Subject: Palletizing station for cartons up to 40 kg

Hello,

We make end-of-line packing equipment and sell it through dealers to small food and parts packers. Their people still stack cartons by hand. We want to offer them a palletizing robot station with its own operator's console, and expect to sell 200 a year. It will be a mid-priced product: cost matters, but so does a dealer's time on site.

The station takes closed, taped cartons from the end of a conveyor. They measure at least 310 x 220 mm, are 120 to 300 mm high and weigh up to 40 kg. It stacks them on a 1,200 x 1,000 mm pallet, 120 mm high, which stands beside it. The stack ends 1,600 mm above the floor. Some conveyors slope by up to 15 degrees either way, yet every carton must be set down level. We need six cartons a minute at 40 kg, and more with light ones.

The fixed part may take up 1,050 x 1,500 mm of floor and weigh 750 kg, which is what our dealers can lift. The supply is 220 V single-phase, 5 kW, and compressed air at 0.5 MPa. The halls are dry but full of card dust, at 5 to 40 °C. The customer puts up a fence with a guarded gate, which the station must work with. If power or air fails, the carton must not drop.

Dealers fit grippers of their own, so the tool face must follow ISO 9409-1-63-4-M6. They must be able to exchange the robot on site, set it up again with simple hand tools, and grease it without taking it apart.

We have a machine shop, a sheet-metal and welding shop, a paint line and an assembly hall. We also buy from foundries, forges, moulders, gear cutters, extruders, platers, panel builders and the usual drive and pneumatics dealers.

Kind regards

# The design

**What the stack and the sloping conveyor ask**

The pallet's near side can stand 475 mm from the robot's axis, just clear of a 920 mm wide base. Its far corner is then √(1,475² + 600²) = 1,592 mm away. Carton tops lie between 240 mm (pallet plus the lowest carton) and 1,600 mm.

A gantry would need posts beyond the pallet, outside the allowed floor. A four-axis arm whose links keep the head level is cheaper, but cannot pick from a 15 degree slope. I choose a six-axis arm.

**A shoulder halfway up the stack**

With the tool plumb, the wrist centre is 443 mm above the carton: 130 to the flange, then 205 of stem, 8 of foot, 52 of head and 48 of cups. The wrist so works between 683 and 2,043 mm. The middle is 1,363. A mounting face at 1,050 plus 292 puts the shoulder at 1,342.

The shoulder is 150 mm out from the waist. Lifting a carton 200 mm over the top far corner asks √(1,442² + 901²) = 1,700 mm from it. The upper arm of 880 and the forearm, 965 long and 85 offset, give 1,849.

**Six drives against the load**

All motors are AC servos with spring-applied brakes.

- Waist: load, tool and arm at full reach have about 300 kg m² of inertia. At 1 rad/s² that is 300 N m, against 715 rated.
- Shoulder: 14.3 N m through 156:1 at 80% gives 1,785 N m, and the axis is rated 1,780. With the arm stretched out level and the tool plumb I estimate a need of 1,760, still to be tested.
- Elbow: 5.7 N m through 185:1 gives about 840. The estimate for the same pose is 830.
- Roll: a sideways slope of 15 degrees asks the same of it as of the bend axis below. It is rated 200 N m.
- Bend: a tilt of 15 degrees with a 300 mm high carton asks about 65 N m. Moving it at 2 m/s² adds 40 × 2 × 0.593 = 47. The axis is rated 200.
- Flange: the load hangs on its axis, so it only has to turn it. It is rated 70.

Cycloidal reducers drive the first five axes, because their own bearings carry the links. The waist bearing is rated for 2,850 N m of tilt and 5,700 at a peak. I estimate 2,000 and 4,700. The flange has a strain-wave reducer, which fits the narrow nose.

**Cables through the waist and the roll axis**

A motor on the waist's axis would block the way for cables. It therefore stands 110 mm to the side and drives an 88-tooth gear with a 22-tooth pinion. Inside a hollow reducer this leaves room for a sleeve with a 52 mm bore. The roll axis is hollow too, with a guard tube of 26 mm bore.

Between them the leads of the last four motors run in a 40 mm conduit outside the joints. It can be opened to change a cable. The head's hose and lead part again at the wrist, and hang in a slack loop for ±120 degrees of bend and ±360 of flange.

**Cast links, and a wrist as wide as its motor**

At 200 a year a sand-casting pattern pays and a die-casting tool does not. Turret and base drum are ductile iron, as the shoulder drive does not carry them. The castings beyond the shoulder are aluminium A356, to spare that drive. The castings have 1.5 degrees of draft, 3 in the upper arm's section, and 3 mm of stock on most machined faces. Where the main joints' screw heads would bear on A356, they stand on washers.

The upper arm's waist is about 108 x 163 mm with 8 mm walls. Even the shoulder's peak of 4,400 N m gives only about 32 MPa there, and cast A356 yields at 80 or more, so stiffness sets its size.

Bend and flange motors could sit at the elbow, but their shafts would fill the hollow roll axis. They lie across the wrist instead and drive through toothed belts. The longer one is 121 mm, and with belts and covers the wrist becomes 184 wide.

**Holding taped card**

Twenty bellows cups of 40 mm stand in rows of 7, 6 and 7. They cover 286 x 110 mm, inside the smallest carton. On a 34 mm bore at 60 kPa they hold 20 × 908 mm² × 0.06 = 1,090 N. The load is 392 N. Moved sideways at 2 m/s² with a friction of 0.5 it asks 392 + 160 = 552 N. Tilted 15 degrees across the head, a 300 mm high carton also tips: 392 × sin 15° × 0.15 = 15 N m adds 31 N to an outer cup's 19. A cup holds 54, and lifting at 2 m/s² asks 60, so the rows must stand further apart, on a wider head.

The vacuum chamber is a sawn 6063 extrusion, 110 x 52 mm, which gives walls and cup face in one piece. The ejector sits inside it, so no large vacuum hose is needed.

**Pedestal, skid and console**

Four 100 x 100 x 6 posts stand 300 mm apart across. The peak tilt, straight across, puts 4,700 / (2 × 0.3) = 7.8 kN on each, about 3.5 MPa; again stiffness decides. Tubes are sawn, plates cut by laser, and both are welded. Welding pulls a frame, so the ground mounting plate is screwed on afterwards, over shims. Skins and console walls are 2 mm sheet, cut and bent.

The console has a sloped desk with screen and stop button. A foam seal and filtered air keep the card dust out. Air preparation stays outside it.

**Stops and failures**

The waist meets a steel post at ±171 degrees, a degree past its range. Polyurethane pads take a jogging hit. At full speed, ½ × 300 × 2.18² = 713 J, the post bends and is renewed. The shoulder has a similar dog. The elbow relies on its drive's safe position limits.

Gate, desk and pendant stops open a two-channel safety relay. If the mains fails, capacitor modules keep the logic alive and the brakes lifted while the drives stop along the path.

The air valve stays as it is without power, and the vent valve shuts. If the air supply fails, a 5 l receiver should run the ejector for about 2.5 s, while setting down from 1 m up takes 1.4 s. Both are estimates. Stopping a swing from 2 m/s first takes 1 s more, which leaves only 0.1 s, so the receiver must be larger.

**Assembly and exchange on site**

Skid, frame and console are welded and coated. The frame goes on the skid, then front skin, console and controls. The waist is built on the bench and set on the pedestal, followed by upper arm, elbow and wrist. Cables are threaded in from the motors with their plugs on, and plug in behind the rear skin.

The robot stands on four M16 screws and two 12 mm dowels. One dowel has a slot 1 mm longer than itself, so any robot fits any pedestal. Zeros are set with a 6 mm pin at four joints and a 6 mm key at two.

**Verdict on each target**

- Cartons and stack: met. The cups need 286 x 110 mm, and the arm has 1,849 mm where 1,700 is asked.
- 40 kg: not shown. With the tool plumb about 1% is left at shoulder and elbow on estimated loads, so the links must be weighed, both torques worked out again and the drives tested. Held out level, a 120 mm high carton would ask about 217 N m of the bend or roll axis, above their rating.
- Slope of 15 degrees: the angle is met, by the roll and bend axes (±180 and ±120 degrees); the grip waits for the wider head. A 300 mm high carton can then hang 0.593 × sin 15° = 0.15 m further out, which at 40 kg asks 60 N m more of shoulder and elbow. With the arm stretched out level that is above their ratings, so such cartons must be picked nearer. How near has to be worked out before release.
- Six a minute at 40 kg: to be tested. A 2.2 m swing at 2 m/s and 2 m/s² takes 2.1 s, and lifting and lowering by 0.5 m take 1 s each. That leaves 5.9 s for gripping and the way back. The rate with light ones is still to be worked out.
- Floor: met, 920 x 1,360 mm over the feet, of 1,050 x 1,500.
- Mass: about 650 kg by estimate, to be weighed.
- Supply: 220 V and 0.5 MPa met. 5 kW is 23 A behind a 32 A breaker; the motors' ratings add up to 8.55 kW, so the controller must be made to cap the draw, and the real draw is to be tested.
- Dust, and 5 to 40 °C: to be tested. The console is sealed and its air filtered.
- Fence and gate: met, by inputs on the safety relay.
- No dropped carton: not met in a long power cut, nor if the air fails while a stop holds the arm, otherwise to be tested, with one known gap. In a power cut the arm stops with the carton in the air, and once the compressor's pressure is gone the receiver lasts only about 2.5 s. Before release the controller must be made to set the carton down when the mains fails, not only stop, and a test must show that the energy left in the station lasts that long. If the gate or a stop button has already halted the arm, its drives are off and the carton still falls in a long cut, or soon after the air alone fails, so the head needs a support under the carton that holds without air or power. Until then the station's manual must tell people to keep away from any carton that hangs in the air, also when the arm stands still. The known gap: if a drive trips at speed, all brakes but the waist's close at once and may throw the carton; the fence must hold it. How high and strong the fence must be has to be worked out before release, for light cartons at full speed too, and given to the customer with each station. The model still lacks the set-down when the mains fails, the support, the larger receiver and the fence's height and strength.
- Tool face: met, with four M6 on a 63 mm circle, a 40 mm recess and a 6 mm dowel hole.
- Exchange and setting up: met, by the screws, dowels, pin and key above. Greasing: missed at the lower waist nipple, which is reached only with the pedestal's rear skin off. A grease line must lead it outside.
- 200 a year at a middle price: the processes suit it; not costed, nor is a dealer's time on site worked out.

Some weak spots stay open. Shoulder and elbow have only about 1% in hand with the arm stretched out level and the tool plumb. The arm does not limit its force, so it always needs the fence. The console door opens toward the pallet: it clears the pallet itself, but cartons in its way must come off first. I have yet to ask you whether that will do.

design.py (build123d, millimetres) builds the pieces and their assembly, and ends with product, the parts list, where each made piece names the folder of its shop programs. Its other words: bodies: what moves as one, the first standing still; joins: how the copies of a body hold; joints: a tree, each at 0 in the pose drawn; loose: taken away before the rest moves; couples: gears, screws, belts and cables; cables: drawn only; order: each copy with the way it comes from, and how far; show: about six seconds of the product at work; stands: false if it is held, hung or bolted down; mounted: what a wall, door or bench holds; beside: lies by the product; yearly: how many are made in a year; spec: the ratings, loads, sizes and flows of such a product; drives: what moves each axis; tools: tool points with their payload; unit: two parts of one bought reducer or screw. Part 1 of 6:

FILE: design.py
"""Palletizing station, 40 kg: a six-axis arm with a suction head, on a pedestal with a control console and a skid."""

import math
from bisect import bisect
from functools import cache
from itertools import accumulate
from typing import NamedTuple

from build123d import *


UP, DOWN, RIGHT, LEFT, BACK, FRONT = (0, 0, 1), (0, 0, -1), (1, 0, 0), (-1, 0, 0), (0, 1, 0), (0, -1, 0)
PITCH = {3: 0.5, 4: 0.7, 5: 0.8, 6: 1, 8: 1.25, 10: 1.5, 12: 1.75, 14: 1, 16: 2, 20: 1.5, 25: 1.5, 32: 1.5, 9.728: 0.907}
CLEAR = {3: 3.4, 4: 4.5, 5: 5.5, 6: 6.6, 8: 9, 10: 11, 12: 13.5, 16: 17.5}
G18 = 9.728  # pipe thread G1/8
DRAFT = 1.5  # on castings
STOCK = 3  # on their machined faces
LEAD = 0.5  # lead-in chamfer
BREAK = 0.3  # on cut edges that a hand meets: milled on plates and castings, dressed by hand on the sheet panels before they are coated
REAM_STOCK, REAM_PILOT = 0.2, 1.5  # the drill before a reamer is so much smaller, and goes so much deeper
PLAY, WIDE_PLAY = 0.02, 0.08  # off the radius of a spigot; where its seat is milled round
GRIP = 0.008  # off the radius of a bearing's seat
DOWEL_FLOAT = 0.5  # of two dowels the second stands in a slot, so much longer each way along the line between them
GAUGE_D = 6  # at its zero a gauge pin passes from one link into the other at J1, J2, J3 and J5, and a key of this width lies in a slot across both at J4 and J6
GAUGE_EAR, GAUGE_SLOT = (16, 10, 32), (12, 16)  # the ear that guides the pin: radii of root and tip, thickness; a slot's length and height
HOSE_D, UNION_D, UNION_L, UNION_RISE, UNION_REACH, UNION_GRIP, UNION_NUT = 8, 14, 20, 12, 24, 16, (17, 4)  # a bulkhead elbow M14 x 1 with a collet in each end


class Holes(NamedTuple):
    """Like holes: their mouths, the way out of them, and a counterbore (d, depth). kind: plain, blind, tap, tap through or ream."""
    at: list
    out: tuple
    d: float
    depth: float
    kind: str = "plain"
    sink: tuple = (0, 0)

    def tapped(self, size, depth, kind="tap"):
        """The threads that meet these holes in the next piece."""
        return Holes([Vector(p) - Vector(self.out) * self.depth for p in self.at], self.out, size, depth, kind)

    def moved(self, place):
        return self._replace(at=[(place * Pos(p)).position for p in self.at], out=tuple((place * Pos(self.out)).position - place.position))


def milled(r):
    """The seat for a bought spigot that is too large for the boring head."""
    return r + WIDE_PLAY - PLAY


def gauge_hole(at, out, depth):
    return Holes([at], out, GAUGE_D, depth, "ream")


def polar(r, degrees, z=0, x=0, y=0):
    return Vector(x + r * math.cos(math.radians(degrees)), y + r * math.sin(math.radians(degrees)), z)


def ring(r, count, z, start=0, x=0, y=0):
    return [polar(r, start + 360 * k / count, z, x, y) for k in range(count)]


def grid(xs, ys, z):
    return [Vector(x, y, z) for x in xs for y in ys]


def both(size):
    return (-size, size)


def link(origin, degrees):
    """The frame of a link: X along it, rising by that angle, and Z along the joints' axes."""
    return Location(Plane(origin, x_dir=(0, math.cos(math.radians(degrees)), math.sin(math.radians(degrees))), z_dir=RIGHT))


def spot(frame, *point):
    return (frame * Pos(*point)).position


def way(frame, direction):
    return spot(frame, *direction) - frame.position


SIDE = link((0, 0, 0), 0)  # X to the back, Y up, Z to the right
ALONG = Location(Plane((0, 0, 0), x_dir=BACK, z_dir=RIGHT))  # lays a round piece along a link
FLIP = Rot(180, 0, 0)

# Skid
SKID_W, SKID_FRONT, SKID_BACK = 920, -875, 325
TUBE, TUBE_WALL, TUBE_R = 80, 4, 8
DECK_T, DECK_CORNER = 12, 3
DECK = TUBE + DECK_T
SKID_L, SKID_Y = SKID_BACK - SKID_FRONT, (SKID_BACK + SKID_FRONT) / 2
FOOT_X, FOOT_W, FOOT_L, ANCHOR_D, ANCHOR_AT = 315, 80, 80, 18, 48
EYE_THREADS = Holes(grid(both(SKID_W / 2 - TUBE - 20), both(SKID_L / 2 - TUBE - 20), DECK_T), UP, 12, DECK_T, "tap through")  # for the eye bolts that lift the station
GUSSET_T, GUSSET_H, GUSSET_L = 6, 45, 70

# Pedestal
CABINET_W, MOUNT = 480, 1050
SHEET, BEND_R = 2, 2
PEDESTAL_BACK, PEDESTAL_FRONT = 222, -284
SEAM_Y, SEAM_GAP, RETURN = (PEDESTAL_BACK + PEDESTAL_FRONT) / 2, 1, 16
FRAME_W, FRAME_L = 440, PEDESTAL_BACK - PEDESTAL_FRONT - 2 * SHEET
SOLE_T, MOUNT_T, POST_CAP_T, SHIM_T = 20, 24.5, 20, 1
POST, POST_WALL, POST_R, POST_X = 100, 6, 12, 150
POST_Y, POST_L = (FRAME_L - POST) / 2, MOUNT - MOUNT_T - SHIM_T - POST_CAP_T - DECK - SOLE_T
POST_CAP, POST_SCREW_X = POST - 8, 25  # the cap is smaller than the post, for its weld
BRACE, BRACE_WALL, BRACE_R, BRACE_Z = 50, 4, 6, (360, 760)
BRACE_SPAN = 2 * POST_Y - POST
SKIN_SCREW_Z = (250, 570, 890)
DUCT_W, DUCT_H, DUCT_Z = 180, 140, 730  # cable way from the console into the pedestal
CONNECTOR_PLATE, CONNECTOR_ROWS = (DUCT_W + 20, DUCT_H + 20, 4), (48, 0, -48)  # closes the cable way
# columns, rows, the socket's thread, its nose, and the plug's length
CONNECTORS = {"Harness": ((-66,), CONNECTOR_ROWS, 25, 23, 60), "Small power": ((-22,), CONNECTOR_ROWS, 20, 15, 40), "Encoder": ((20, 60), CONNECTOR_ROWS, 14, 12, 36), "Signal": ((40,), (24, -24), G18, 8, 26)}
SOCKET_BACK, SOCKET_NECK, SOCKET_TIP, PLUG_CUP, PLUG_WALL = 16, 10, 20, 9, 1.5
CONNECTOR_THREADS = {name: Holes(grid(xs, ys, CONNECTOR_PLATE[2]), UP, thread, CONNECTOR_PLATE[2], "tap through") for name, (xs, ys, thread, _, _) in CONNECTORS.items()}
CONNECTOR_EARTH = Holes([(0, -24, CONNECTOR_PLATE[2])], UP, CLEAR[6], CONNECTOR_PLATE[2])
SOLE_HOLES = Holes(grid(both(198), (-111, -37, 37, 111), SOLE_T), UP, CLEAR[12], SOLE_T)
POST_THREADS = Holes([(0, POST / 2, z - DECK - SOLE_T) for z in SKIN_SCREW_Z], BACK, 6, POST_WALL, "tap through")
HARNESS_THREAD, POST_EARTH = (Holes([(-POST / 2, 0, z - DECK - SOLE_T)], LEFT, 6, POST_WALL, "tap through") for z in (840, 520))
SKIN_EARTH_Z = 440  # inside both skins
MOUNT_SCREWS = Holes(grid([x + dx for x in both(POST_X) for dx in both(POST_SCREW_X)], [SEAM_Y + y for y in both(POST_Y)], 0), UP, CLEAR[12], MOUNT_T, sink=(20, 13))
MOUNT_TOOLING = Holes(grid(both(60), [SEAM_Y + y for y in both(POST_Y + 20)], 0), UP, CLEAR[6], MOUNT_T)  # hold the plate on the machine's table
POST_CAP_THREADS = Holes(grid(both(POST_SCREW_X), (0,), POST_CAP_T), UP, 12, POST_CAP_T, "tap through")
SKIN_HOLES = Holes([(x, PEDESTAL_BACK - SEAM_Y, z - DECK) for x in both(POST_X) for z in SKIN_SCREW_Z], BACK, 8, SHEET)
TOP_HOLES = Holes(grid(both(205), (-230, -75, 75, 230), SHEET), UP, CLEAR[5], SHEET)
WELL_D = 110  # cable way through the mounting plate
DOOR_EARTH = (-420, 540)  # inside the console
EAR, EAR_T = 14, 3  # by which a bought unit is screwed on

# Air: the service unit hangs outside the pedestal's far wall; receiver and valve stand on its sole plate
REGULATOR_Y, REGULATOR_Z, REGULATOR_AXIS, REGULATOR_PORTS, UNION_Y, UNION_Z = -215, 420, 28, (-40, 80), -110, 190
REGULATOR_HOLES = Holes(grid(both(32), (42,), EAR_T), UP, CLEAR[6], EAR_T)
UNION_HOLE = Holes([(-CABINET_W / 2, SEAM_Y - UNION_Y, UNION_Z - DECK)], LEFT, UNION_D + 0.5, SHEET)
RECEIVER_R, RECEIVER_L, RECEIVER_END, RECEIVER_WALL, RECEIVER_AXIS, RECEIVER_FEET = 80, 300, 50, 2, 100, (88, 80)
RECEIVER, VALVE, VALVE_SIZE = Pos(0, 40, SOLE_T), Pos(0, 225, SOLE_T) * Rot(0, 0, 90), (28, 100, 38)
RECEIVER_HOLES = Holes(grid(both(RECEIVER_FEET[0]), both(RECEIVER_FEET[1]), EAR_T), UP, CLEAR[6], EAR_T)
RECEIVER_PORTS = Holes(grid((0,), (-70, 70, 0), RECEIVER_AXIS + RECEIVER_R + 8), UP, G18, 11, "tap through")  # in, out and the pressure switch
VALVE_HOLES = Holes(grid((0,), both((VALVE_SIZE[1] + EAR) / 2), EAR_T), UP, CLEAR[4], EAR_T)

# Console
CONSOLE_FRONT, CORNER_R, FLOOR_T = SKID_FRONT, 38, 3
DESK_Y, DESK_ANGLE, DESK_CORNER = -585, 41, 43
DESK_L = (DESK_Y - CONSOLE_FRONT) / math.cos(math.radians(DESK_ANGLE))
FLANGE_W, FLANGE_Y = 32, (-835, -385)
FLOOR_HOLES = Holes(grid(both(257), (-800, -420), FLOOR_T), UP, CLEAR[8], FLOOR_T)
DOOR_Y, DOOR_Z, DOOR_SLOPE = (-793, -335), (150, 998), (-561, 796)
DOOR_GAP, DOOR_LAP, GASKET_T, DOOR_FOAM = 2.5, 14, 4.2, 6  # the soft foam is squeezed by 30%
DOOR_X = -CABINET_W / 2 - GASKET_T
STIFFENER, STIFFENER_T, STIFFENER_L, STIFFENER_Z = 20, 3, 330, (420, 660)
UPRIGHT_Y, UPRIGHT_Z = -695, (172, 836)  # stiffens the door along the latch
HINGE_Y, HINGE_Z, HINGE_W, HINGE_H, HINGE_OUT, HINGE_SCREW = DOOR_Y[1] + DOOR_GAP / 2, (252, 896), 56, 52, GASKET_T + 5, (22, 15)
GRILLE, GRILLE_CUT, GRILLE_Y, GRILLE_Z, LOUVRES, LOUVRE_PITCH = 150, 122, -480, (277, 788), 12, 11
LATCH_Y, LATCH_Z, LATCH_D, LATCH_SCREW, LATCH_LOCK = -740, 556, 20, (19, -50), -34
GROMMET_Y, GROMMET_Z, GROMMET_D, GROMMET_HOLE, GROMMET_ENDS = -819, 250, 36, 30, (-14, 12)
MAINS_CORD, INFEED_LEAD, FENCE_LEAD = (15, -3.5, -3.5), (8, 3, 8), (5, 9, -2)  # diameter, and place of its own bore in the grommet
CORD_BRACKET_IN, CORD_BRACKET_W, CORD_BRACKET_T, CORD_GLAND_H = 80, 40, 4, 26  # the cord's gland stands behind the grommet
CORD_THREAD = Holes([(0, 0, 0)], DOWN, 25, CORD_BRACKET_T, "tap through")
SERVICE_Y, SERVICE_Z = (-650, -595, -540, -485), 830  # on the far wall: brake release key, brake selector, mode key and the pendant's socket
PENDANT_SIZE, PENDANT_Y, PENDANT_Z, PENDANT_PLUG = (85, 160, 50), -390, 800, (22, 50)
MAGNET_D, MAGNET_T, MAGNET_Y = 25, 5, both(50)
ISOLATOR_Z, BUTTON_HOLE, NOTCH_W, NOTCH_TOP = 526, 22.3, 3.2, 13  # IEC 60947-5-1
SCREEN_W, SCREEN_H, SCREEN_AT, SCREEN_LAP, SCREEN_DEPTH = 380, 288, 166, 12, 45
BUTTON_AT, BUTTON_X = 349, (-136, -68, 0, 68, 136)
LAMP_X, LAMP_Y = 138, -450
DESK = Pos(0, DESK_Y, MOUNT + SHEET) * Rot(DESK_ANGLE, 0, 0)  # on the sloped face, which runs toward -Y
WALL = Location(Plane((-CABINET_W / 2, 0, 0), x_dir=FRONT, z_dir=LEFT))  # outside the door's wall: X to the front, Y up
DOOR = WALL * Pos(0, 0, GASKET_T)
FAR_WALL = Location(Plane((CABINET_W / 2, 0, 0), x_dir=BACK, z_dir=RIGHT))  # outside the other: X to the back, Y up

# Backplate and the controls on it
PANEL_W, PANEL_H, PANEL_T, STANDOFF_L = 420, 610, 4, 20
PANEL = Location(Plane((CABINET_W / 2 - SHEET - STANDOFF_L - PANEL_T, -565, 470), x_dir=FRONT, z_dir=LEFT))
PANEL_HOLES = Holes(grid(both(195), (-290, 80), 0), UP, CLEAR[6], PANEL_T)
DRIVE_V, DRIVE_H, DRIVE_U = 200, 170, (-162, -80, 2, 70, 122, 174)
LARGE_DRIVE, SMALL_DRIVE = (75, DRIVE_H, 175), (45, DRIVE_H, 150)
RAIL_L, RAIL_W, RAIL_H, MODULE_H = 410, 35, 7.5, 90  # top-hat rail EN 60715
MODULES = {"Breaker": (183, 36, 70), "Contactor": ((140, 93), 45, 85), "Branch breaker": (59, 18, 70), "Safety relay": (25, 45, 110), "Control breaker": (-29, 18, 70),
           "Power supply": ((-60, -102), 40, 115), "Motion controller": (-164, 80, 90)}
LOW_V = -200
HOLD_UP = (55, 120, 110)
UNITS = {"Mains filter": (158, (55, 120, 50)), "Control hold-up": (-116, HOLD_UP), "Brake hold-up": (-176, HOLD_UP)}
RESISTOR, RESISTOR_Z = (60, 335, 30), 960  # on the back wall, above all else and clear of the plastics
BOARD_U, BOARD_W, BOARD_H, BOARD_T, SPACER_L = 20, 170, 110, 1.6, 10
BOARD_PLUGS, BOARD_SUPPLY, BOARD_CHANNELS = 41, -66, [65 - 20 * k for k in range(6)]
BOARD_HOLES = Holes(grid((*both(27), *both(BOARD_W / 2 - 5)), both(BOARD_H / 2 - 5), BOARD_T), UP, 3.2, BOARD_T)
BOARD = Pos(BOARD_U, LOW_V, SPACER_L)
EAR_HOLES = Holes([(u, DRIVE_V + v, EAR_T) for u in DRIVE_U for v in both((DRIVE_H + EAR) / 2)] + [(u, LOW_V + v, EAR_T) for u, size in UNITS.values() for v in both((size[1] + EAR) / 2)], UP, CLEAR[4], EAR_T)
RAIL_HOLES = Holes(grid((-180, 0, 180), (0,), 1), UP, CLEAR[4], 1)
LUG_T = 1.2
EARTH_HOLES = Holes(grid((-70, -30, 10), (-280,), 0), UP, CLEAR[6], PANEL_T)
PANEL_THREADS = [EAR_HOLES.tapped(4, PANEL_T, "tap through"), RAIL_HOLES.tapped(4, PANEL_T, "tap through"), Holes([p + Vector(BOARD_U, LOW_V, -BOARD_T) for p in BOARD_HOLES.at], UP, 3, PANEL_T, "tap through")]

SHOULDER_OUT, SHOULDER_UP, UPPER_ARM, ELBOW_OFFSET, FOREARM, FLANGE_OUT = 150, 292, 880, 85, 965, 130
UPPER_ARM_RISE, FOREARM_RISE = 47, -48.5
BASE = Pos(0, 0, MOUNT)
SHOULDER = SIDE * Pos(SHOULDER_OUT, SHOULDER_UP, 0)  # J2 in the turret
ARM = link(spot(BASE * SHOULDER, 0, 0, 0), UPPER_ARM_RISE)
ELBOW = link(spot(ARM, UPPER_ARM, 0, 0), FOREARM_RISE)
ROLL = Pos(0, ELBOW_OFFSET, 0) * ALONG  # J4 in the elbow housing
FORE = ELBOW * Pos(0, ELBOW_OFFSET, 0)
TUBES = FORE * ALONG
BEND = FORE * Pos(FOREARM, 0, 0)
WRIST = link(BEND.position, -90)
NOSE = WRIST * ALONG
TOOL = Pos(spot(WRIST, FLANGE_OUT, 0, 0))


class Motor(NamedTuple):
    """An AC servo motor: square flange, length, pilot, bolt circle and screw, shaft and key; weights of its four parts."""
    name: str
    square: float
    length: float
    pilot: float
    circle: float
    screw: int
    shaft: float
    reach: float
    key: float
    grams: tuple
    angled: bool = False  # its plugs

    @property
    def flange(self):
        return 12 if self.square > 90 else 7

    @property
    def pilot_l(self):
        return 5 if self.square > 90 else 3

    @property
    def key_top(self):
        return self.shaft / 2 + self.key / 2 - 0.5

    def holes(self):
        """Every motor is screwed on from behind."""
        return Holes(ring(self.circle / 2, 4, -self.flange, 45), DOWN, CLEAR[self.screw], self.flange)


class Keyed(NamedTuple):
    """A shaft with a parallel key DIN 6885: diameter, the key's width, and its top from the axis."""
    shaft: float
    key: float
    key_top: float


J1_MOTOR = Motor("AC servo motor 2 kW 220 V 6.4 N m, 100 flange, 24 V brake, 17 bit absolute encoder", 100, 186, 95, 115, 8, 19, 55, 6, (4000, 1500, 800, 300), angled=True)
J2_MOTOR = Motor("AC servo motor 3 kW 220 V 14.3 N m, 130 flange, 24 V brake, 17 bit absolute encoder", 130, 213, 110, 145, 8, 22, 55, 6, (7600, 2900, 1500, 500))
J3_MOTOR = Motor("AC servo motor 1.8 kW 220 V 5.7 N m, 100 flange, 24 V brake, 17 bit absolute encoder", 100, 155, 95, 115, 8, 19, 55, 6, (3200, 1200, 800, 300))
J4_MOTOR = Motor("AC servo motor 600 W 220 V 1.9 N m, 60 flange, short shaft, 24 V brake, 17 bit absolute encoder", 60, 130, 50, 70, 5, 14, 25, 5, (1000, 400, 300, 100))
J5_MOTOR = Motor("AC servo motor 750 W 220 V 2.4 N m, 80 flange, short shaft, 24 V brake, 17 bit absolute encoder", 80, 121, 70, 90, 5, 14, 21, 5, (1600, 600, 450, 150))
J6_MOTOR = Motor("AC servo motor 400 W 220 V 1.3 N m, 60 flange, short shaft, 24 V brake, 17 bit absolute encoder", 60, 118, 50, 70, 5, 14, 21, 5, (850, 300, 300, 100))
BELT_KEY, BEVEL_KEY = Keyed(12, 4, 7.5), Keyed(10, 3, 6.2)
KEY_ROOM, CORD, GROOVE_DEPTH, GROOVE_W = 0.3, 2, 1.55, 2.8  # an O-ring is squeezed by 22%
WASHER = {8: (8.4, 16, 1.6), 10: (10.5, 20, 2), 12: (13, 24, 2.5)}  # ISO 7089: bore, outside, thickness

# Base and waist
PLATE, PLATE_T, PLATE_CORNER, PLATE_BORE = 290, 19, 12, 100  # ground on both faces
PLATE_HOLES = Holes(grid(both(118), both(118), PLATE_T), UP, CLEAR[16], PLATE_T)
PLATE_DOWELS = Holes([(-85, 128, PLATE_T), (85, -128, PLATE_T)], UP, 12, PLATE_T, "ream")
DRUM_R, DRUM_IN, DRUM_FLANGE, DRUM_UNDER, DRUM_FOOT, DRUM_FLOOR, DRUM_TOP = 126, 116, 142, 12, 28, 32, 84
HUB_R, HUB_SEAT, WAIST_R, WAIST_LOW, WAIST_SEAT, WAIST_SHAFT = 88, 28, 111, 42, 100, (32, 42)
SLEEVE_R, SLEEVE_BORE, SLEEVE_PILOT, SLEEVE_FLANGE, SLEEVE_T = 30, 26, 31, 48, 4
DRUM_PROFILE = [(SLEEVE_PILOT, DRUM_UNDER, LEAD), (PLATE_BORE - WIDE_PLAY, DRUM_UNDER, 1), (PLATE_BORE - WIDE_PLAY, PLATE_T), (DRUM_FLANGE, PLATE_T, LEAD), (DRUM_FLANGE, DRUM_FOOT, 1), (DRUM_R, DRUM_FOOT), (DRUM_R, DRUM_TOP, 1),
                (DRUM_IN, DRUM_TOP, 1), (DRUM_IN, DRUM_FLOOR), (HUB_R, DRUM_FLOOR, LEAD), (HUB_R, HUB_SEAT), (SLEEVE_PILOT, HUB_SEAT, LEAD)]
DRUM_HOLES = Holes(ring(134, 16, DRUM_FOOT, 11.25), UP, CLEAR[8], DRUM_FOOT - PLATE_T)
HUB_HOLES = Holes(ring(68, 12, DRUM_UNDER), DOWN, CLEAR[10], HUB_SEAT - DRUM_UNDER)
SLEEVE_HOLES = Holes(ring(41, 4, DRUM_UNDER - SLEEVE_T, 45), DOWN, CLEAR[5], SLEEVE_T)
SUMP_GREASE = Holes([polar(39, 180, DRUM_UNDER)], DOWN, 6, HUB_SEAT - DRUM_UNDER, "tap through")  # grease goes in under the reducer, and drives the old up through it to the drain
SLEEVE_WINDOW = Holes([SUMP_GREASE.at[0] - Vector(0, 0, SLEEVE_T)], DOWN, 11, SLEEVE_T)  # round that nipple
RIM_R, RIM_UNDER, RIM_TOP, DOME_R, DOME_TOP = 146, 86, 100, (134, 118), 140
SLEEVE_PROFILE = [(SLEEVE_BORE, DRUM_UNDER - SLEEVE_T, 1.5), (SLEEVE_FLANGE, DRUM_UNDER - SLEEVE_T, LEAD), (SLEEVE_FLANGE, DRUM_UNDER, LEAD), (SLEEVE_PILOT - PLAY, DRUM_UNDER), (SLEEVE_PILOT - PLAY, HUB_SEAT, LEAD), (SLEEVE_R, HUB_SEAT),
                  (SLEEVE_R, DOME_TOP - 2, 1), (SLEEVE_BORE, DOME_TOP - 2, 1.5)]
CHAMBER_R, CHAMBER_TOP, SEAL_R, SEAL_W, THROAT_R = 93, 122, 40, 8, 33
DUST_LIP = 0.8  # by which the drum's seal presses on the reducer's ring
J1_MODULE, J1_TEETH, J1_RATIO, J1_AZIMUTH, J1_GEAR_Z, BACKLASH = 2, (22, 88), 35, -45, (103, 118), 0.1
J1_OFFSET = J1_MODULE * sum(J1_TEETH) / 2
J1_AT = polar(J1_OFFSET, J1_AZIMUTH)
BOSS_R, BOSS_TOP, PINION_ROOM, SEAT_T, SEAT_FOOT, SEAT_CORNER = 39, 158, 26, 20, 7, 12
SEAT = Pos(J1_AT.X, J1_AT.Y, BOSS_TOP)
J1_FLANGE = SEAT * Pos(0, 0, SEAT_T) * FLIP
SEAT_W, SEAT_RECESS, SEAT_BORE, SEAT_SPIGOT = J1_MOTOR.square + 8, J1_MOTOR.pilot_l + 1, 25, (28, 3)
SEAT_HOLES = Holes(ring(33, 4, SEAT_T - SEAT_RECESS), UP, CLEAR[5], SEAT_T - SEAT_RECESS, sink=(9.5, 5.5))
WAIST_HOLES = Holes([polar(101, J1_AZIMUTH + 26 + 28 * k, WAIST_LOW) for k in range(12)], DOWN, CLEAR[8], WAIST_SEAT - WAIST_LOW)
J1_GEAR_SEAT = J1_GEAR_Z[0] + 3
J1_GEAR_HOLES = Holes(ring(37, 6, J1_GEAR_Z[1]), UP, CLEAR[4], J1_GEAR_Z[1] - J1_GEAR_SEAT, sink=(8, 4.5))
J1_PINION_HUB = (18, BOSS_TOP + SEAT_T - 8)
# The dog under the turret meets the stop at 171 degrees, a degree past the range. Its pads take a jogging hit. At full speed and load (716 J) the stop's post
# gives at about 50 kN, bends some 35 degrees and is renewed; slot, screws and dog bear twice that. For this the post is a plain stout bar
STOP_Y, STOP_T, STOP_W, STOP_FOOT, STOP_POST, STOP_TOP, STOP_ANGLE = -PLATE / 2 - 0.5, 25, 52, 16, 20, 62, 171
STOP_FLANGE, STOP_FLANGE_T, STOP_PLAY = 112, 20, 0.3  # the stop passes up through the mounting plate
STOP_HOLES = Holes(grid(both(42), (STOP_Y - STOP_T / 2,), -MOUNT_T - STOP_FLANGE_T), DOWN, CLEAR[12], STOP_FLANGE_T)
BUFFER = (24, 20, 6)  # a polyurethane pad: length, width, thickness
DOG_W, DOG_Y, DOG_Z, DOG_LUG = 72, (144, 180), (STOP_TOP - BUFFER[1], STOP_TOP + 2, RIM_UNDER + 8), (48, 188)
DOG_HOLES = Holes(grid(both(23), (sum(DOG_Y) / 2,), DOG_Z[1]), DOWN, CLEAR[12], DOG_Z[2] - DOG_Z[1], sink=(20, 13))
ZERO_R = 137  # J1 is at zero when the gauge pin drops through the turret's rim into the drum's flange; across from it a dowel clocks the drum
ZERO_HOLES = Holes([polar(ZERO_R, a, RIM_UNDER) for a in (0, 135)], DOWN, GAUGE_D, RIM_TOP + 4 - RIM_UNDER, "ream")
DRUM_PINS = Holes(ring(ZERO_R, 2, DRUM_FOOT), UP, GAUGE_D, DRUM_FOOT - PLATE_T + 1, "ream")
DRUM_DOWEL = Holes([polar(ZERO_R, 180, PLATE_T)], UP, GAUGE_D, 10, "ream")
DRAIN = Holes([polar(135, J1_AZIMUTH, RIM_UNDER)], DOWN, 8, WAIST_SEAT + 2 - RIM_UNDER, "tap")  # opens into the pinion's room


class Reducer(NamedTuple):
    """A two-stage cycloidal reducer along Z: radii of flange, body, pilot and output; heights of its faces; its screws."""
    flange_r: float
    body_r: float
    pilot_r: float
    output_r: float
    arm_z: float
    head_z: float
    seat_z: float
    pilot_z: float
    motor_z: float
    case_circle: float
    output_circle: float
    output_screw: int
    floor_z: float
    ratio: int

    def case_holes(self):
        return Holes(ring(self.case_circle, 16, self.head_z, 11.25), DOWN, CLEAR[8], self.seat_z - self.head_z)

    def arm_holes(self):
        return Holes(ring(self.output_circle, 12, self.floor_z, 15), DOWN, CLEAR[self.output_screw], self.arm_z - SPIGOT_L - self.floor_z, sink=(WASHER[self.output_screw][1] + 2, STOCK))


SPIGOT_L = 5
J2 = Reducer(125, 105, 101, 88, -96, -52, -30, -8, 22, 115, 66, 12, -129, 156)
J3 = Reducer(95, 80, 80, 68, -105, -63, -45, -25, 42, 87.5, 50, 10, -133, 185)
J2_FLANGE, J3_FLANGE = SHOULDER * Pos(0, 0, J2.motor_z) * FLIP * Rot(0, 0, 180), Pos(0, 0, J3.motor_z) * FLIP * Rot(0, 0, -45)

# Turret: outlines as seen along the shoulder's axis
RING_R, RING_BACK, TOWER_HALF, LEG_OUT, LEG_EDGE = 136, 30, 20, 46, 4
TOWER = [(52, 382), (-86, 196, 40), (-110, 158, 30), (-110, 106), (112, 106), (205, 178), (SHOULDER_OUT, SHOULDER_UP)]
LEG = [(-128, 96), (-121, 174, 30), (-14, 280, 6), (50, 280), (30, 200), (-52, 128), (-52, 96)]
WINDOW = [(-41, 130), (-41, 170, 20), (14, 231, 14), (79, 130)]
LIFT_PAD = (50, 5)
LIFT_THREAD = Holes([(4, SHOULDER_OUT, SHOULDER_UP + RING_R + LIFT_PAD[1])], UP, 12, 25, "tap")  # for an eye bolt DIN 580 M12
J2_RANGE, J2_OVERRUN = (-40, 160), 3  # from level; past each end the upper arm's dog meets a pad on a lug of the turret
J2_STOP_R, J2_DOG_HALF, J2_LUG_W, J2_LUG_END, J2_BUFFER_Z = (138, 170), 32, 26, -74, -48
# The pads take a jogging hit, and the dog's stem bears the drive's peak of 29 kN. At full speed and load (550 J) it gives at 42 kN, bends 13 mm and is renewed; the reducer bears 58 kN
J2_DOG_R, J2_DOG_T, J2_DOG_STEM, J2_DOG_FOOT, J2_DOG_Z = sum(J2_STOP_R) / 2, 25, 26, 110, (-110, -88)
J2_DOG_HOLES = Holes(grid((J2_DOG_R,), both(43), J2_DOG_Z[1]), UP, CLEAR[10], J2_DOG_Z[1] - J2_DOG_Z[0])
J2_GAUGE, J3_GAUGE = (144, 64), (111, 298)  # radius and angle on turret and elbow: the upper arm then stands upright, the forearm level
TURRET_GAUGE = gauge_hole(polar(*J2_GAUGE, -GAUGE_EAR[2]), DOWN, GAUGE_EAR[2] + 1).moved(SHOULDER)
PAD_Z = DOME_TOP - 2.5
TURRET_CLAMP = Holes([(-82, 46, PAD_Z)], UP, 6, 10, "tap")
LEAD_CLAMP, TURRET_EARTH = Holes([(82, 10, PAD_Z)], UP, 6, 10, "tap"), Holes([(100, 40, PAD_Z)], UP, 6, 10, "tap")
J1_GREASE = Holes([(72, 50, PAD_Z)], UP, 6, PAD_Z - CHAMBER_TOP, "tap through")  # for the spur gears
TURRET_PADS = (LEAD_CLAMP, TURRET_EARTH, J1_GREASE, TURRET_CLAMP)
J2_GREASE = Holes(ring(82, 2, J2.motor_z, 90), UP, 6, J2.motor_z + 1, "tap through")  # inlet and outlet

# Upper arm: rows of x, y0, y1, z0, z1, fullness, parting
ARM_PARTING, ARM_DRAFT, ARM_WALL, HUB_END, HEAD_END = -134, 3, 8, 108, 91
ARM_ROWS = [(x, -half, half, z0, z1, 9, ARM_PARTING) for x, half, z0, z1 in (
    (-HUB_END, HUB_END, -170, -99), (15, 107, -184, -99), (100, 95, -222, -99), (200, 75, -246, -95), (300, 60, -252, -87), (400, 54, -247, -84), (500, 55, -238, -84),
    (600, 60, -224, -86), (700, 69, -206, -95), (780, 80, -188, -104), (865, 90, -168, -108), (UPPER_ARM + HEAD_END, HEAD_END, -160, -108))]
ARM_ROOM, ARM_ROOM_FULLNESS = (95, 830), (6, 8)  # the hollow between the two pockets; it follows the outer corners, which lie far from the risers
LOW_POCKET, HIGH_POCKET = ((0, 82), (140, 46)), ((UPPER_ARM, 74), (UPPER_ARM - 66, 42))
ARM_PADS = ((0, 98), (UPPER_ARM, 82))
ARM_BADGES = ((258, -246, 5), (752, -189, -13))  # flat lands beside the pockets: x, z, slope
ARM_CLAMPS = [Holes([(96, -12, J2.floor_z + STOCK)], DOWN, 6, 12, "tap"), Holes([(UPPER_ARM, 0, J3.floor_z + STOCK)], DOWN, 6, 12, "tap")]
ARM_GAUGES = [gauge_hole(polar(J2_GAUGE[0], J2_GAUGE[1] - 90, J2.arm_z), UP, 14), gauge_hole(polar(J3_GAUGE[0], J3_GAUGE[1] - 90, J3.arm_z + 2, UPPER_ARM), UP, 16)]
ARM_FLOOR_END, ARM_POCKET = 186, (J2_DOG_T + 14, J2_DOG_FOOT + 0.4, 7)  # the hub's thick floor runs on under the dog, and a pocket in it keys the dog's foot

# Elbow housing
BARREL_R, ELBOW_WALL, ELBOW_FRONT, ELBOW_BACK, CASE_R = 104, 6, 116, -114, 88
ELBOW_ROWS = [(ELBOW_BACK - 6, 26, 172, -76, 92, 3.2, 0), (-40, 8, 177, -86, 92, 2.8, 0), (40, -1, 176, -88, 90, 2.3, 0), (ELBOW_FRONT + 8, ELBOW_OFFSET - CASE_R, ELBOW_OFFSET + CASE_R, -CASE_R, CASE_R, 2, 0)]
HATCH_SLANT, HATCH_R, COVER_R, COVER_RIM, COVER_H = 27, 58, 80, 5, 18
HATCH = Pos(-78, 106, 0) * Rot(0, 0, 180 - HATCH_SLANT) * ALONG
COVER_DOME = (COVER_R ** 2 + (COVER_H - COVER_RIM) ** 2) / (2 * (COVER_H - COVER_RIM))
COVER_HOLLOW = [(0, 10), (30, 10), (HATCH_R - 4, 5), (HATCH_R - 4, 0)]
COVER_HOLES = Holes(ring(68, 6, 11, 30), UP, CLEAR[5], 11, sink=(10.5, 7))
ELBOW_PAD = (12, -24, 2)  # a flat land on the barrel: half width, height along the axis, and how far it stands out
ELBOW_GAUGE = gauge_hole(polar(*J3_GAUGE, -GAUGE_EAR[2]), DOWN, GAUGE_EAR[2] + 1)
INLET_X, INLET_Y, INLET_Z, INLET_BOSS, INLET_D, INLET_SCREW = 62, 124, -95, 38, 40, 32
INLET_HOLES = Holes(ring(INLET_SCREW, 2, INLET_Z - 4, 0, INLET_X, INLET_Y), DOWN, CLEAR[5], 4)
J3_GREASE = Holes([polar(64, a, J3.motor_z) for a in (225, 315)], UP, 6, 22, "tap through")  # inlet and outlet
GLAND, GLAND_PAD = Holes([(74, 86, 87)], UP, 32, 8, "tap through"), 21  # the plugs of the J3 leads pass it, the power plug first
J4_MODULE, J4_TEETH, J4_RATIO, J4_GEAR_Z, J4_STUB = 1.5, (20, 40), 69, (130, 140), 21
J4_OFFSET = J4_MODULE * sum(J4_TEETH) / 2
J4_FLANGE = Pos(J4_OFFSET, 0, ELBOW_FRONT) * Rot(0, 0, 90)
CASE_FLOOR, CASE_FRONT, CASE_ROOM, GUARD_R, GUARD_BORE, GUARD_END, GUARD_GRIP = 126, 146, 40, 16, 13, 240, 0.025
CASE_PROFILE = [(GUARD_R, ELBOW_FRONT, LEAD), (CASE_R, ELBOW_FRONT, LEAD), (CASE_R, CASE_FRONT, 1), (CASE_ROOM, CASE_FRONT, LEAD), (CASE_ROOM, CASE_FLOOR), (GUARD_R, CASE_FLOOR, LEAD)]
CASE_PINION_D = 37
CASE_HOLES = Holes([polar(80, side * a, CASE_FRONT) for side in (1, -1) for a in (40, 80, 120, 160)], UP, CLEAR[6], CASE_FRONT - ELBOW_FRONT, sink=(11, 7))
CASE_DOWELS = Holes([polar(80, a, ELBOW_FRONT) for a in both(100)], DOWN, 6, 10, "ream")
J4_MOTOR_THREADS = [Holes([p + Vector(J4_OFFSET, 0, ELBOW_FRONT) for p in ring(J4_MOTOR.circle / 2, 4, 0, 45) if p.X * side > 0], DOWN, 5, CASE_FLOOR - ELBOW_FRONT, kind) for side, kind in ((1, "tap"), (-1, "tap through"))]
GUARD_COLLAR = (22, J4_GEAR_Z[0] - 1)  # lies captive between the case's floor and the roll gear
GUARD_PROFILE = [(GUARD_BORE, ELBOW_FRONT, 1), (GUARD_R + GUARD_GRIP, ELBOW_FRONT, LEAD), (GUARD_R + GUARD_GRIP, CASE_FLOOR), (GUARD_COLLAR[0], CASE_FLOOR), GUARD_COLLAR, (GUARD_R, GUARD_COLLAR[1]), (GUARD_R, GUARD_END, 1), (GUARD_BORE, GUARD_END, 1)]
J4_GREASE = [Holes([polar(CASE_R, a, sum(J4_GEAR_Z) / 2)], out, 6, 8, "tap") for a, out in ((180, LEFT), (0, RIGHT))]  # inlet and outlet
J4_GREASE_WAYS = [holes._replace(d=4, depth=CASE_R - r, kind="plain") for holes, r in zip(J4_GREASE, (CASE_ROOM - 1, J4_OFFSET + CASE_PINION_D / 2 - 1))]
J4_GAUGE_R = 80
CASE_GAUGE = Plane((0, J4_GAUGE_R, CASE_FRONT - 10), x_dir=BACK, z_dir=UP)
J4_CASE_R, J4_CASE_END, J4_OUTPUT_R, J4_OUTPUT_END = 71, 202, 56, 222
J4_HOLES = Holes(ring(65, 12, J4_CASE_END, 15), UP, CLEAR[6], J4_CASE_END - CASE_FRONT)

# Forearm tube: radius and height of its outside
TUBE_START, TUBE_END, TUBE_CAST_WALL, NECK_R, SKIRT_R, TUBE_FLANGE, TUBE_MOUTH = 148, 554, 7, 63, 74, 236, 46
FOREARM_OUTSIDE = [(85, TUBE_START), (82, 200), (74, 270), (67, 360), (64.5, 450), (65, TUBE_END - 10)]
TUBE_HOLES = Holes(ring(38, 12, TUBE_FLANGE, 15), UP, CLEAR[8], TUBE_FLANGE - J4_OUTPUT_END)
TUBE_GAUGE = Plane((0, J4_GAUGE_R, TUBE_START + 8), x_dir=DOWN, z_dir=BACK)
NECK, NECK_WALL = TUBE_END - 4, 568
NECK_HOLES = Holes(ring(54, 4, NECK_WALL, 45), UP, CLEAR[8], NECK_WALL - TUBE_END)
NECK_DOWEL = Holes([polar(54, 0, TUBE_END)], DOWN, 6, 8, "ream")
NECK_BORE, NECK_LOBE, BACK_FACE = 41, 32, (2, 8)  # the seats of the neck screws are cut from behind the wall: stock and width of that cut
NECK_LOBES = ring(63 - NECK_LOBE, 4, NECK_WALL, 45)

# Wrist housing and covers
FORK_START, FORK_R, FORK_CORNER, FORK_RIM, FORK_IN, FORK_FLOOR, FORK_OUT, COVER_T, COVER_SKIN, COVER_EDGE = 578, 64, 45, 11, 57, 67, 78, 14, 3, 10
BULB_ROWS = [(x, -y, y, -z, z, n, 0) for x, y, z, n in ((NECK - 8, 67, 67, 2), (572, 73, 73, 2.1), (605, 77, 76, 2.6), (650, 76, 76, 3.2), (674, 58, 70, 3.2))]
THROAT, THROAT_WALL, THROAT_WINDOW, FORK_ROOT, ROOM_HALF = 830, 8, 45, (843, 28), 56
THROAT_HOLES = Holes(grid(both(50.5), both(38), THROAT + SHEET), UP, CLEAR[4], SHEET)
COVER_SCREWS = Holes([(x, y, FORK_OUT + COVER_T) for x, edge in ((612, 7.5), (690, 6), (852, 6), (890, 6), (927, 6), (FOREARM, 6)) for y in both(FORK_R - edge)], UP, CLEAR[4], COVER_T, sink=(8, 9))
BELT_PITCH, BELT_W, BELT_T, BELT_Z, SMALL_PULLEY, LARGE_PULLEY = 5, 9, 1.8, 78, 32, 48  # 5MGT: 212 N at the peak of J5
J5_MOTOR_X, J6_MOTOR_X, MOTOR_PLATE_T, PLUG_ROOM = FOREARM - 275, FOREARM - 195, 6, 14
J5_FLANGE, J6_FLANGE = Pos(J5_MOTOR_X, 0, -FORK_FLOOR) * Rot(0, 180, 0), Pos(J6_MOTOR_X, 0, FORK_FLOOR)  # J5's plugs face the hand hole, J6's the throat
HAND_HOLE = (56, 70, 626)  # in the far cheek's floor: width, height and middle
AIR_PORT = Holes([(782, FORK_R + 2, 0)], BACK, UNION_D + 0.5, FORK_R + 2 - ROOM_HALF, sink=(22, 2))  # the head's air and its signals
SIGNAL_PORT = Holes([(810, FORK_R + 2, 0)], BACK, G18, FORK_R + 2 - ROOM_HALF, "tap through")
J5_GAUGE_R = FORK_R - FORK_RIM / 2  # under the far cover, with the wrist straight
FORK_GAUGE = gauge_hole((FOREARM + J5_GAUGE_R, 0, FORK_OUT), UP, FORK_OUT - FORK_IN + 1)
CARRIER_R, CARRIER_SPIGOT, CARRIER_OUT, CARRIER_NOSE, CARRIER_BORE = 52, 40, 71, 18, 10
SHAFT_R, SHAFT_END, STUB_R, COLLAR_R, FLAT = 6, 88, 5, 7.5, 0.8
BEARING_R, BEARING_W, J5_INNER, J6_INNER = 12, 6, 52, 28  # 6901
SHAFT_SEAL_Z, SHAFT_SEAL_W = 58.5, 5  # between the two bearings
BELT_KEY_Z, BEVEL_KEY_Z = (72, 86), (15, 23)
SUPPORT, SUPPORT_PLAY, SUPPORT_FLOAT = (20, 31, 12), 0.01, 0.5  # 6908: bore and outside radius, width; it slides on its journal, and floats
CARRIER_HOLES = [Holes(ring(46.5, count, CARRIER_OUT), UP, CLEAR[5], CARRIER_OUT - FORK_FLOOR) for count in (12, 6)]  # the near carrier takes the torque of J5
JACKING_THREADS = Holes(ring(46.5, 2, CARRIER_OUT, 30), UP, 5, CARRIER_OUT - FORK_FLOOR, "tap through")  # draw the far carrier out

# Wrist body and flange
BODY_R, BODY_SIDE, BODY_SEAT, BODY_PILOT, BODY_ROOM, NOSE_R, NOSE_END = 60, 55, -22, 46, 42, 54, 114  # the nose swings between the cheeks, and both stay as cast
J5_RATIO, J6_RATIO, BEVEL_MODULE, BEVEL_TEETH, BEVEL_BACK, BEVEL_PASS = 81, 80, 1.5, 20, 26, 18
J5_HUB_HOLES = Holes(ring(30, 8, CARRIER_OUT, 22.5), UP, CLEAR[6], CARRIER_OUT - BODY_SIDE, sink=(11, 6.5))
J5_RING_HOLES = Holes(ring(52.5, 6, 1 - BODY_SIDE, 30), DOWN, CLEAR[6], BODY_SEAT - 1 + BODY_SIDE, sink=(10.5, 6.5))
J6_BODY, J6_FLANGE_R, J6_SEAT, J6_CASE_END, J6_OUTPUT_R, J6_OUTPUT_END = (39, 66), 49, 100, 110, 33, 118
J6_HOLES = Holes(ring(44, 8, J6_CASE_END, 22.5), UP, CLEAR[4], J6_CASE_END - J6_SEAT)
WRIST_GREASE = [Holes([polar(BODY_R, a)], tuple(polar(1, a)), 6, BODY_R - BODY_ROOM + 1, "tap through") for a in (180, 240)]  # inlet and outlet
BODY_GAUGE, NOSE_GAUGE = gauge_hole((J5_GAUGE_R, 0, BODY_SIDE), UP, 9), Plane(ALONG * Pos(J6_FLANGE_R - 1, 0, J6_CASE_END))  # of J5 and J6
TOOL_R, TOOL_CIRCLE, TOOL_RECESS = 40, 31.5, 20  # ISO 9409-1-63-4-M6
TOOL_PROFILE = [(8, J6_OUTPUT_END, LEAD), (J6_OUTPUT_R, J6_OUTPUT_END), (J6_OUTPUT_R, J6_OUTPUT_END - 2, LEAD), (TOOL_R, J6_OUTPUT_END - 2, LEAD), (TOOL_R, FLANGE_OUT, LEAD), (TOOL_RECESS, FLANGE_OUT, LEAD), (TOOL_RECESS, FLANGE_OUT - 6), (8, FLANGE_OUT - 6, LEAD)]
TOOL_HOLES = Holes([polar(26, a + b, FLANGE_OUT) for a in (45, 135, 225, 315) for b in both(22.5)], UP, CLEAR[5], FLANGE_OUT - J6_OUTPUT_END, sink=(9.5, 5.5))
TOOL_THREADS = Holes(ring(TOOL_CIRCLE, 4, FLANGE_OUT, 45), UP, 6, FLANGE_OUT - J6_OUTPUT_END, "tap through")
TOOL_DOWEL = Holes([polar(TOOL_CIRCLE, 90, FLANGE_OUT)], UP, 6, 7, "ream")
TOOL_GAUGE = Plane((TOOL_R - 2.5, 0, J6_OUTPUT_END - 3))

# Stem and suction head, down from the tool flange
STEM_FLANGE_R, STEM_FLANGE_T, STEM_D, STEM_END, STEM_FOOT = 44, 8, 34, -205, (150, 70, 8)
STEM_COLLAR, STEM_BLEND, STEM_SPIGOT = -18, 6, (14, 5)  # the spigot lies in the foot, and is welded from both sides
STEM_PROFILE = [(0, STEM_END - STEM_SPIGOT[1]), (STEM_SPIGOT[0], STEM_END - STEM_SPIGOT[1], LEAD), (STEM_SPIGOT[0], STEM_END), (STEM_D / 2, STEM_END), (STEM_D / 2, STEM_COLLAR - STEM_BLEND), (STEM_D / 2 + STEM_BLEND, STEM_COLLAR),
                (STEM_D / 2 + STEM_BLEND, -STEM_FLANGE_T), (STEM_FLANGE_R, -STEM_FLANGE_T, 1), (STEM_FLANGE_R, 0, LEAD), (TOOL_RECESS - PLAY, 0), (TOOL_RECESS - PLAY, 5, LEAD), (0, 5)]
STEM_HOLES = Holes(ring(TOOL_CIRCLE, 4, -STEM_FLANGE_T, 45), DOWN, CLEAR[6], STEM_FLANGE_T)
STEM_DOWEL = Holes([polar(TOOL_CIRCLE, 0, 0)], UP, 6, STEM_FLANGE_T, "ream")
HEAD_L, HEAD_W, HEAD_H, HEAD_TOP_T, HEAD_BOTTOM_T, HEAD_SIDE_T, HEAD_GROOVE = 290, 110, 52, 9, 7, 7, (8, 2.5)
HEAD = Pos(0, 0, STEM_END - STEM_FOOT[2] - HEAD_H / 2)
FOOT_HOLES = Holes(grid(both(60), both(22), STEM_FOOT[2]), UP, CLEAR[8], STEM_FOOT[2])
CUP_D, CUP_FOLD, CUP_L, CUP_PITCH, CUP_ROWS = 40, 3, 48, 41, ((-35, 7), (0, 6), (35, 7))  # each row's place, and its cups
CUP_THREADS = Holes([(CUP_PITCH * (k - (count - 1) / 2), y, -HEAD_H / 2) for y, count in CUP_ROWS for k in range(count)], DOWN, G18, HEAD_BOTTOM_T, "tap through")
SWITCH_THREAD = Holes([(-128, 22, HEAD_H / 2)], UP, G18, HEAD_TOP_T, "tap through")
VENT_THREAD, VENT_VALVE = Holes([(-108, -20, HEAD_H / 2)], UP, G18, HEAD_TOP_T, "tap through"), (44, 16, 14)  # lets air in, to set the carton free
RUBBER_T, CAP_GASKET = 2, 1.7  # a cap's gasket, free and squeezed
VALVE_CAP_T, END_CAP_T, PORT_AT = 22, 6, (48, 19)
EJECTOR, EXHAUST_X, EXHAUST_D, SUPPLY_D = (120, 76, 26), 17, 12, 5
CAP_PLACES = [Location(Plane((side * (HEAD_L / 2 + CAP_GASKET), 0, 0), x_dir=(0, side, 0), z_dir=(side, 0, 0))) for side in (-1, 1)]
INLET_THREAD = Holes([(0, HEAD_H / 2, VALVE_CAP_T / 2)], BACK, G18, 9, "tap")
EJECTOR_HOLES = Holes(grid(both(31), (0,), VALVE_CAP_T), UP, CLEAR[4], VALVE_CAP_T, sink=(8, 4.5))
CONDUIT_D = 40

# The pallet and its load: x, y and turn of each carton
PALLET_W, PALLET_L, PALLET_T, BLOCK, BLOCK_H = 1000, 1200, 15, 95, 105
PALLET = Pos(-975, 10, 0) * Rot(0, 0, -3)
CARTON = (310, 220, 120)
CARTONS = [(-315, 510, 0), (-320, 275, 0), (-330, -15, 0), (-315, -245, 0), (-25, 465, 90), (200, 465, 90), (425, 480, 90), (-15, 145, 90), (207, 145, 90), (430, 160, 90),
           (10, -135, 0), (365, -123, 0), (-30, -425, 90), (195, -420, 90), (420, -410, 90)]


def cap_holes(thickness, sink=(0, 0)):
    return Holes(grid(both(PORT_AT[0]), both(PORT_AT[1]), thickness), UP, CLEAR[5], thickness, sink=sink)


def plate_holes(motor):
    """The slots of a motor plate, by which the belt is tightened."""
    half = motor.square / 2
    return Holes(grid((-half - 13, half + PLUG_ROOM + 9), both(half - 8), MOTOR_PLATE_T), UP, CLEAR[5], MOTOR_PLATE_T)


def motor_plate_threads(motor):
    return motor.holes().tapped(motor.screw, MOTOR_PLATE_T, "tap through")


VALVE_CAP_HOLES, END_CAP_HOLES = cap_holes(VALVE_CAP_T, (9.5, 5.5)), cap_holes(END_CAP_T)
HINGE_HOLES = [Holes([(side * HINGE_SCREW[0] - HINGE_Y, z + dz, -SHEET) for z in HINGE_Z for dz in both(HINGE_SCREW[1])], DOWN, CLEAR[5], SHEET) for side in (-1, 1)]  # in the wall, in the door
LEAF_T, PAD_T = 8, 6
LEAF_HOLES = Holes([(x, y, LEAF_T) for x, y, _ in HINGE_HOLES[0].at], UP, CLEAR[5], LEAF_T)
CAM_Z, CAM_T = GASKET_T + 2 * SHEET + 0.05, 4
CAM_HOLE = Holes([(0, 0, -CAM_Z - CAM_T)], DOWN, CLEAR[5], 0.1)
LATCH_HOLES = Holes([(-LATCH_Y, LATCH_Z + dz, -SHEET) for dz in LATCH_SCREW], DOWN, CLEAR[4], SHEET)


# ---------------------------------------------------------------- sketches and features that the pieces share
def outline(points, plane=Plane.XY):
    """A polygon as a sketch; a third number rounds that corner."""
    with BuildSketch(plane) as sketch:
        Polygon(*[tuple(p)[:2] for p in points], align=None)
        for p in points:
            if len(tuple(p)) > 2 and tuple(p)[2]:
                fillet(sketch.vertices().sort_by_distance((*p[:2], 0))[0], p[2])
    face = sketch.sketch.face()
    return face if face.normal_at().dot(plane.z_dir) > 0 else -face


def rectangle(w, h, r=0, plane=Plane.XY, x=0, y=0):
    return outline([(x + i * w / 2, y + k * h / 2, r) for i, k in ((-1, -1), (1, -1), (1, 1), (-1, 1))], plane)


def level(z):
    return Plane.XY.offset(z)


def chamfered(profile):
    """A profile's corners; a third number chamfers that corner."""
    points = []
    for k, p in enumerate(profile):
        size = p[2] if len(p) > 2 else 0
        for q in (profile[k - 1], profile[(k + 1) % len(profile)]) if size else (p,):
            step = size / math.dist(p[:2], q[:2]) if size else 0
            points.append((p[0] + (q[0] - p[0]) * step, p[1] + (q[1] - p[1]) * step))
    return points


def turned(profile, place=Location(), mode=Mode.ADD):
    """Revolves a profile of (radius, height) about the Z of a place."""
    revolve(outline(chamfered(profile), Plane(place * Plane.XZ.location)), Axis(place.position, way(place, UP)), mode=mode)


def rod(r, z0, z1, place=Location(), mode=Mode.ADD):
    add(Solid.make_cylinder(r, abs(z1 - z0), Plane(place * Pos(0, 0, min(z0, z1)))), mode=mode)


def bore(r, z0, z1, place=Location()):
    rod(r, z0, z1, place, Mode.SUBTRACT)


def seat(r, mouth, floor, place=Location()):
    """A bore with a lead-in at its mouth."""
    inward = math.copysign(LEAD, floor - mouth)
    turned([(0, mouth - inward), (r + 2 * LEAD, mouth - inward), (r, mouth + inward), (r, floor), (0, floor)], place, Mode.SUBTRACT)


def slab(w, h, z0, z1, r=0, x=0, y=0, place=Location(), mode=Mode.ADD):
    extrude(rectangle(w, h, r, Plane(place * Pos(0, 0, min(z0, z1))), x, y), abs(z1 - z0), mode=mode)


def drafted(face, below, above, mode=Mode.ADD):
    """Extrudes a face to both sides of the parting, with draft."""
    for sign, depth in ((-1, below), (1, above)):
        if depth:
            extrude(face if sign > 0 else -face, depth, taper=DRAFT, mode=mode)


def lean(depth):
    return abs(depth) * math.tan(math.radians(DRAFT))


def break_edges(*outlines):
    chamfer([edge for line in outlines for edge in line.edges()], BREAK)


def rims(builder):
    """The outlines of a flat piece's underside and top."""
    faces = builder.faces().sort_by(Axis.Z)
    return faces[0].outer_wire(), faces[-1].outer_wire()


def core_d(holes):
    return round((holes.d - PITCH[holes.d]) * 20) / 20


def drill(*patterns):
    """Cuts holes. A blind thread is drilled three pitches deeper, at its core size."""
    tools = []
    for h in patterns:
        sizes = [(h.d, h.depth)] + [h.sink] * bool(h.sink[0]) + ([(core_d(h), h.depth + 3 * PITCH[h.d])] if h.kind == "tap" else [(h.d - REAM_STOCK, h.depth + REAM_PILOT)] if h.kind == "ream" else [])
        steps = sorted(sizes, key=lambda size: size[1])
        for p in h.at:
            parts = [Solid.make_cylinder(d / 2, depth, Plane(p, z_dir=-Vector(h.out))) for d, depth in steps]
            tools.append(parts[0].fuse(*parts[1:]) if parts[1:] else parts[0])
    add(tools, mode=Mode.SUBTRACT)


def sealed_seat(motor, r, depth, flange):
    """The seat of a motor's pilot, with a step at its mouth for the O-ring."""
    bore(motor.pilot / 2 + GROOVE_W, 0, GROOVE_DEPTH, flange)
    seat(r, GROOVE_DEPTH, depth, flange)


def oval(ends, plane=Plane.XY, grow=0):
    """Two circles (x, radius) on the X axis and their tangents."""
    (xa, ra), (xb, rb) = sorted((x, r + grow) for x, r in ends)
    angle = math.degrees(math.acos((ra - rb) / (xb - xa)))
    with BuildSketch(plane) as sketch:
        with BuildLine():
            low = ThreePointArc(polar(ra, angle, x=xa), (xa - ra, 0), polar(ra, -angle, x=xa))
            high = ThreePointArc(polar(rb, -angle, x=xb), (xb + rb, 0), polar(rb, angle, x=xb))
            Line(low @ 1, high @ 0)
            Line(high @ 1, low @ 0)
        make_face()
    return sketch.sketch.face()


def gauge_ear(gauge, root, frame=Location()):
    """A cast ear that guides the gauge pin; it runs out to the parting."""
    drafted(oval(((root - GAUGE_EAR[0] / 2, GAUGE_EAR[0]), (gauge[0], GAUGE_EAR[1])), Plane(frame * Rot(0, 0, gauge[1]))), GAUGE_EAR[2], 0)


def gauge_slot(plane=Plane.XY):
    """The floor of a slot for the gauge key, open toward +X."""
    return oval(((0, GAUGE_D / 2), (GAUGE_SLOT[0], GAUGE_D / 2)), plane)


def first_dowel(holes):
    return holes._replace(at=holes.at[:1])


def dowel_slot(holes):
    """The mouth of the slot for the second of two dowels."""
    first, second = (Vector(p) for p in holes.at)
    return oval([(x, holes.d / 2 + PLAY) for x in both(DOWEL_FLOAT)], Plane(second, x_dir=second - first, z_dir=holes.out))


def flank(module, teeth, backlash=BACKLASH):
    """Half a tooth as (radius, half angle in degrees), from the root up the involute to the tip."""
    pitch_r, pressure = module * teeth / 2, math.radians(20)
    base, root, tip = pitch_r * math.cos(pressure), pitch_r - 1.25 * module, pitch_r + module
    inv = lambda a: math.tan(a) - a
    half = lambda r: math.degrees((math.pi * module / 2 - backlash) / (2 * pitch_r) + inv(pressure) - inv(math.acos(min(base / r, 1))))
    low = root + 0.35 * module
    return [(root, half(low) + math.degrees(0.22 * module / root))] + [(r, half(r)) for r in (low + (tip - low) * k / 4 for k in range(5))]


def gear(module, teeth, z):
    """The outline of a spur gear, with a tooth on +X."""
    side, step = flank(module, teeth), 360 / teeth
    edges = []
    for k in range(teeth):
        rise, fall = ([polar(r, k * step + sign * a, z) for r, a in side] for sign in (-1, 1))
        edges += [Edge.make_line(*rise[:2]), Edge.make_spline(rise[1:]), Edge.make_three_point_arc(rise[-1], polar(side[-1][0], k * step, z), fall[-1]), Edge.make_spline(fall[:0:-1]), Edge.make_line(fall[1], fall[0]),
                  Edge.make_three_point_arc(fall[0], polar(side[0][0], (k + 0.5) * step, z), polar(side[0][0], (k + 1) * step - side[0][1], z))]
    return Face(Wire(edges))


def keyway(motor, z0, z1):
    """Keyway DIN 6885, toward +X."""
    slab(motor.key_top + KEY_ROOM, motor.key, z0, z1, x=(motor.key_top + KEY_ROOM) / 2, mode=Mode.SUBTRACT)


def set_hole(size, outer, inner, z):
    """The thread of a set screw, from +X."""
    return Holes([(outer, 0, z)], RIGHT, size, outer - inner, "tap through")


def section(x, y0, y1, z0, z1, n, mid, slope, side):
    """The outline across X at x: y0 to y1 wide at height mid, z0 to z1 high. n: 2 an ellipse, 3 full, 6 nearly square; (above, below) if they differ. Both halves lean in from mid by slope, the draft."""
    y, half, edges = (y0 + y1) / 2, (y1 - y0) / 2, []
    for high, power in zip((z1 - mid, z0 - mid), n if isinstance(n, tuple) else (n, n)):
        if abs(high) < 1e-6:
            edges.append(Edge.make_line((x, y1, mid), (x, y0, mid)))
            continue
        lean = min(slope * abs(high), 0.6 * half)
        turns = [k * math.pi / 400 for k in range(401)]
        rise = [abs(math.sin(t)) ** (2 / power) if 0 < k < 400 else 0 for k, t in enumerate(turns)]
        fine = [Vector(x, y + (half - lean * r) * math.copysign(abs(math.cos(t)) ** (2 / power), math.cos(t)), mid + high * r) for t, r in zip(turns, rise)]
        run = [0, *accumulate((b - a).length for a, b in zip(fine, fine[1:]))]
        spots = [(bisect(run, s := run[-1] * k / 12) - 1, s) for k in range(1, 12)]
        points = [fine[0], *(fine[i] + (fine[i + 1] - fine[i]) * ((s - run[i]) / (run[i + 1] - run[i])) for i, s in spots), fine[-1]]
        ways = [Vector(0, -lean, way * high).normalized() * (run[-1] / 12) for way in (1, -1)]
        edges.append(Edge.make_spline(points, ways, parameters=list(range(13)), scale=False))
    return Wire([edges[side < 0], Edge.make_line((x, y0, mid), (x, y1, mid))] if side else edges)
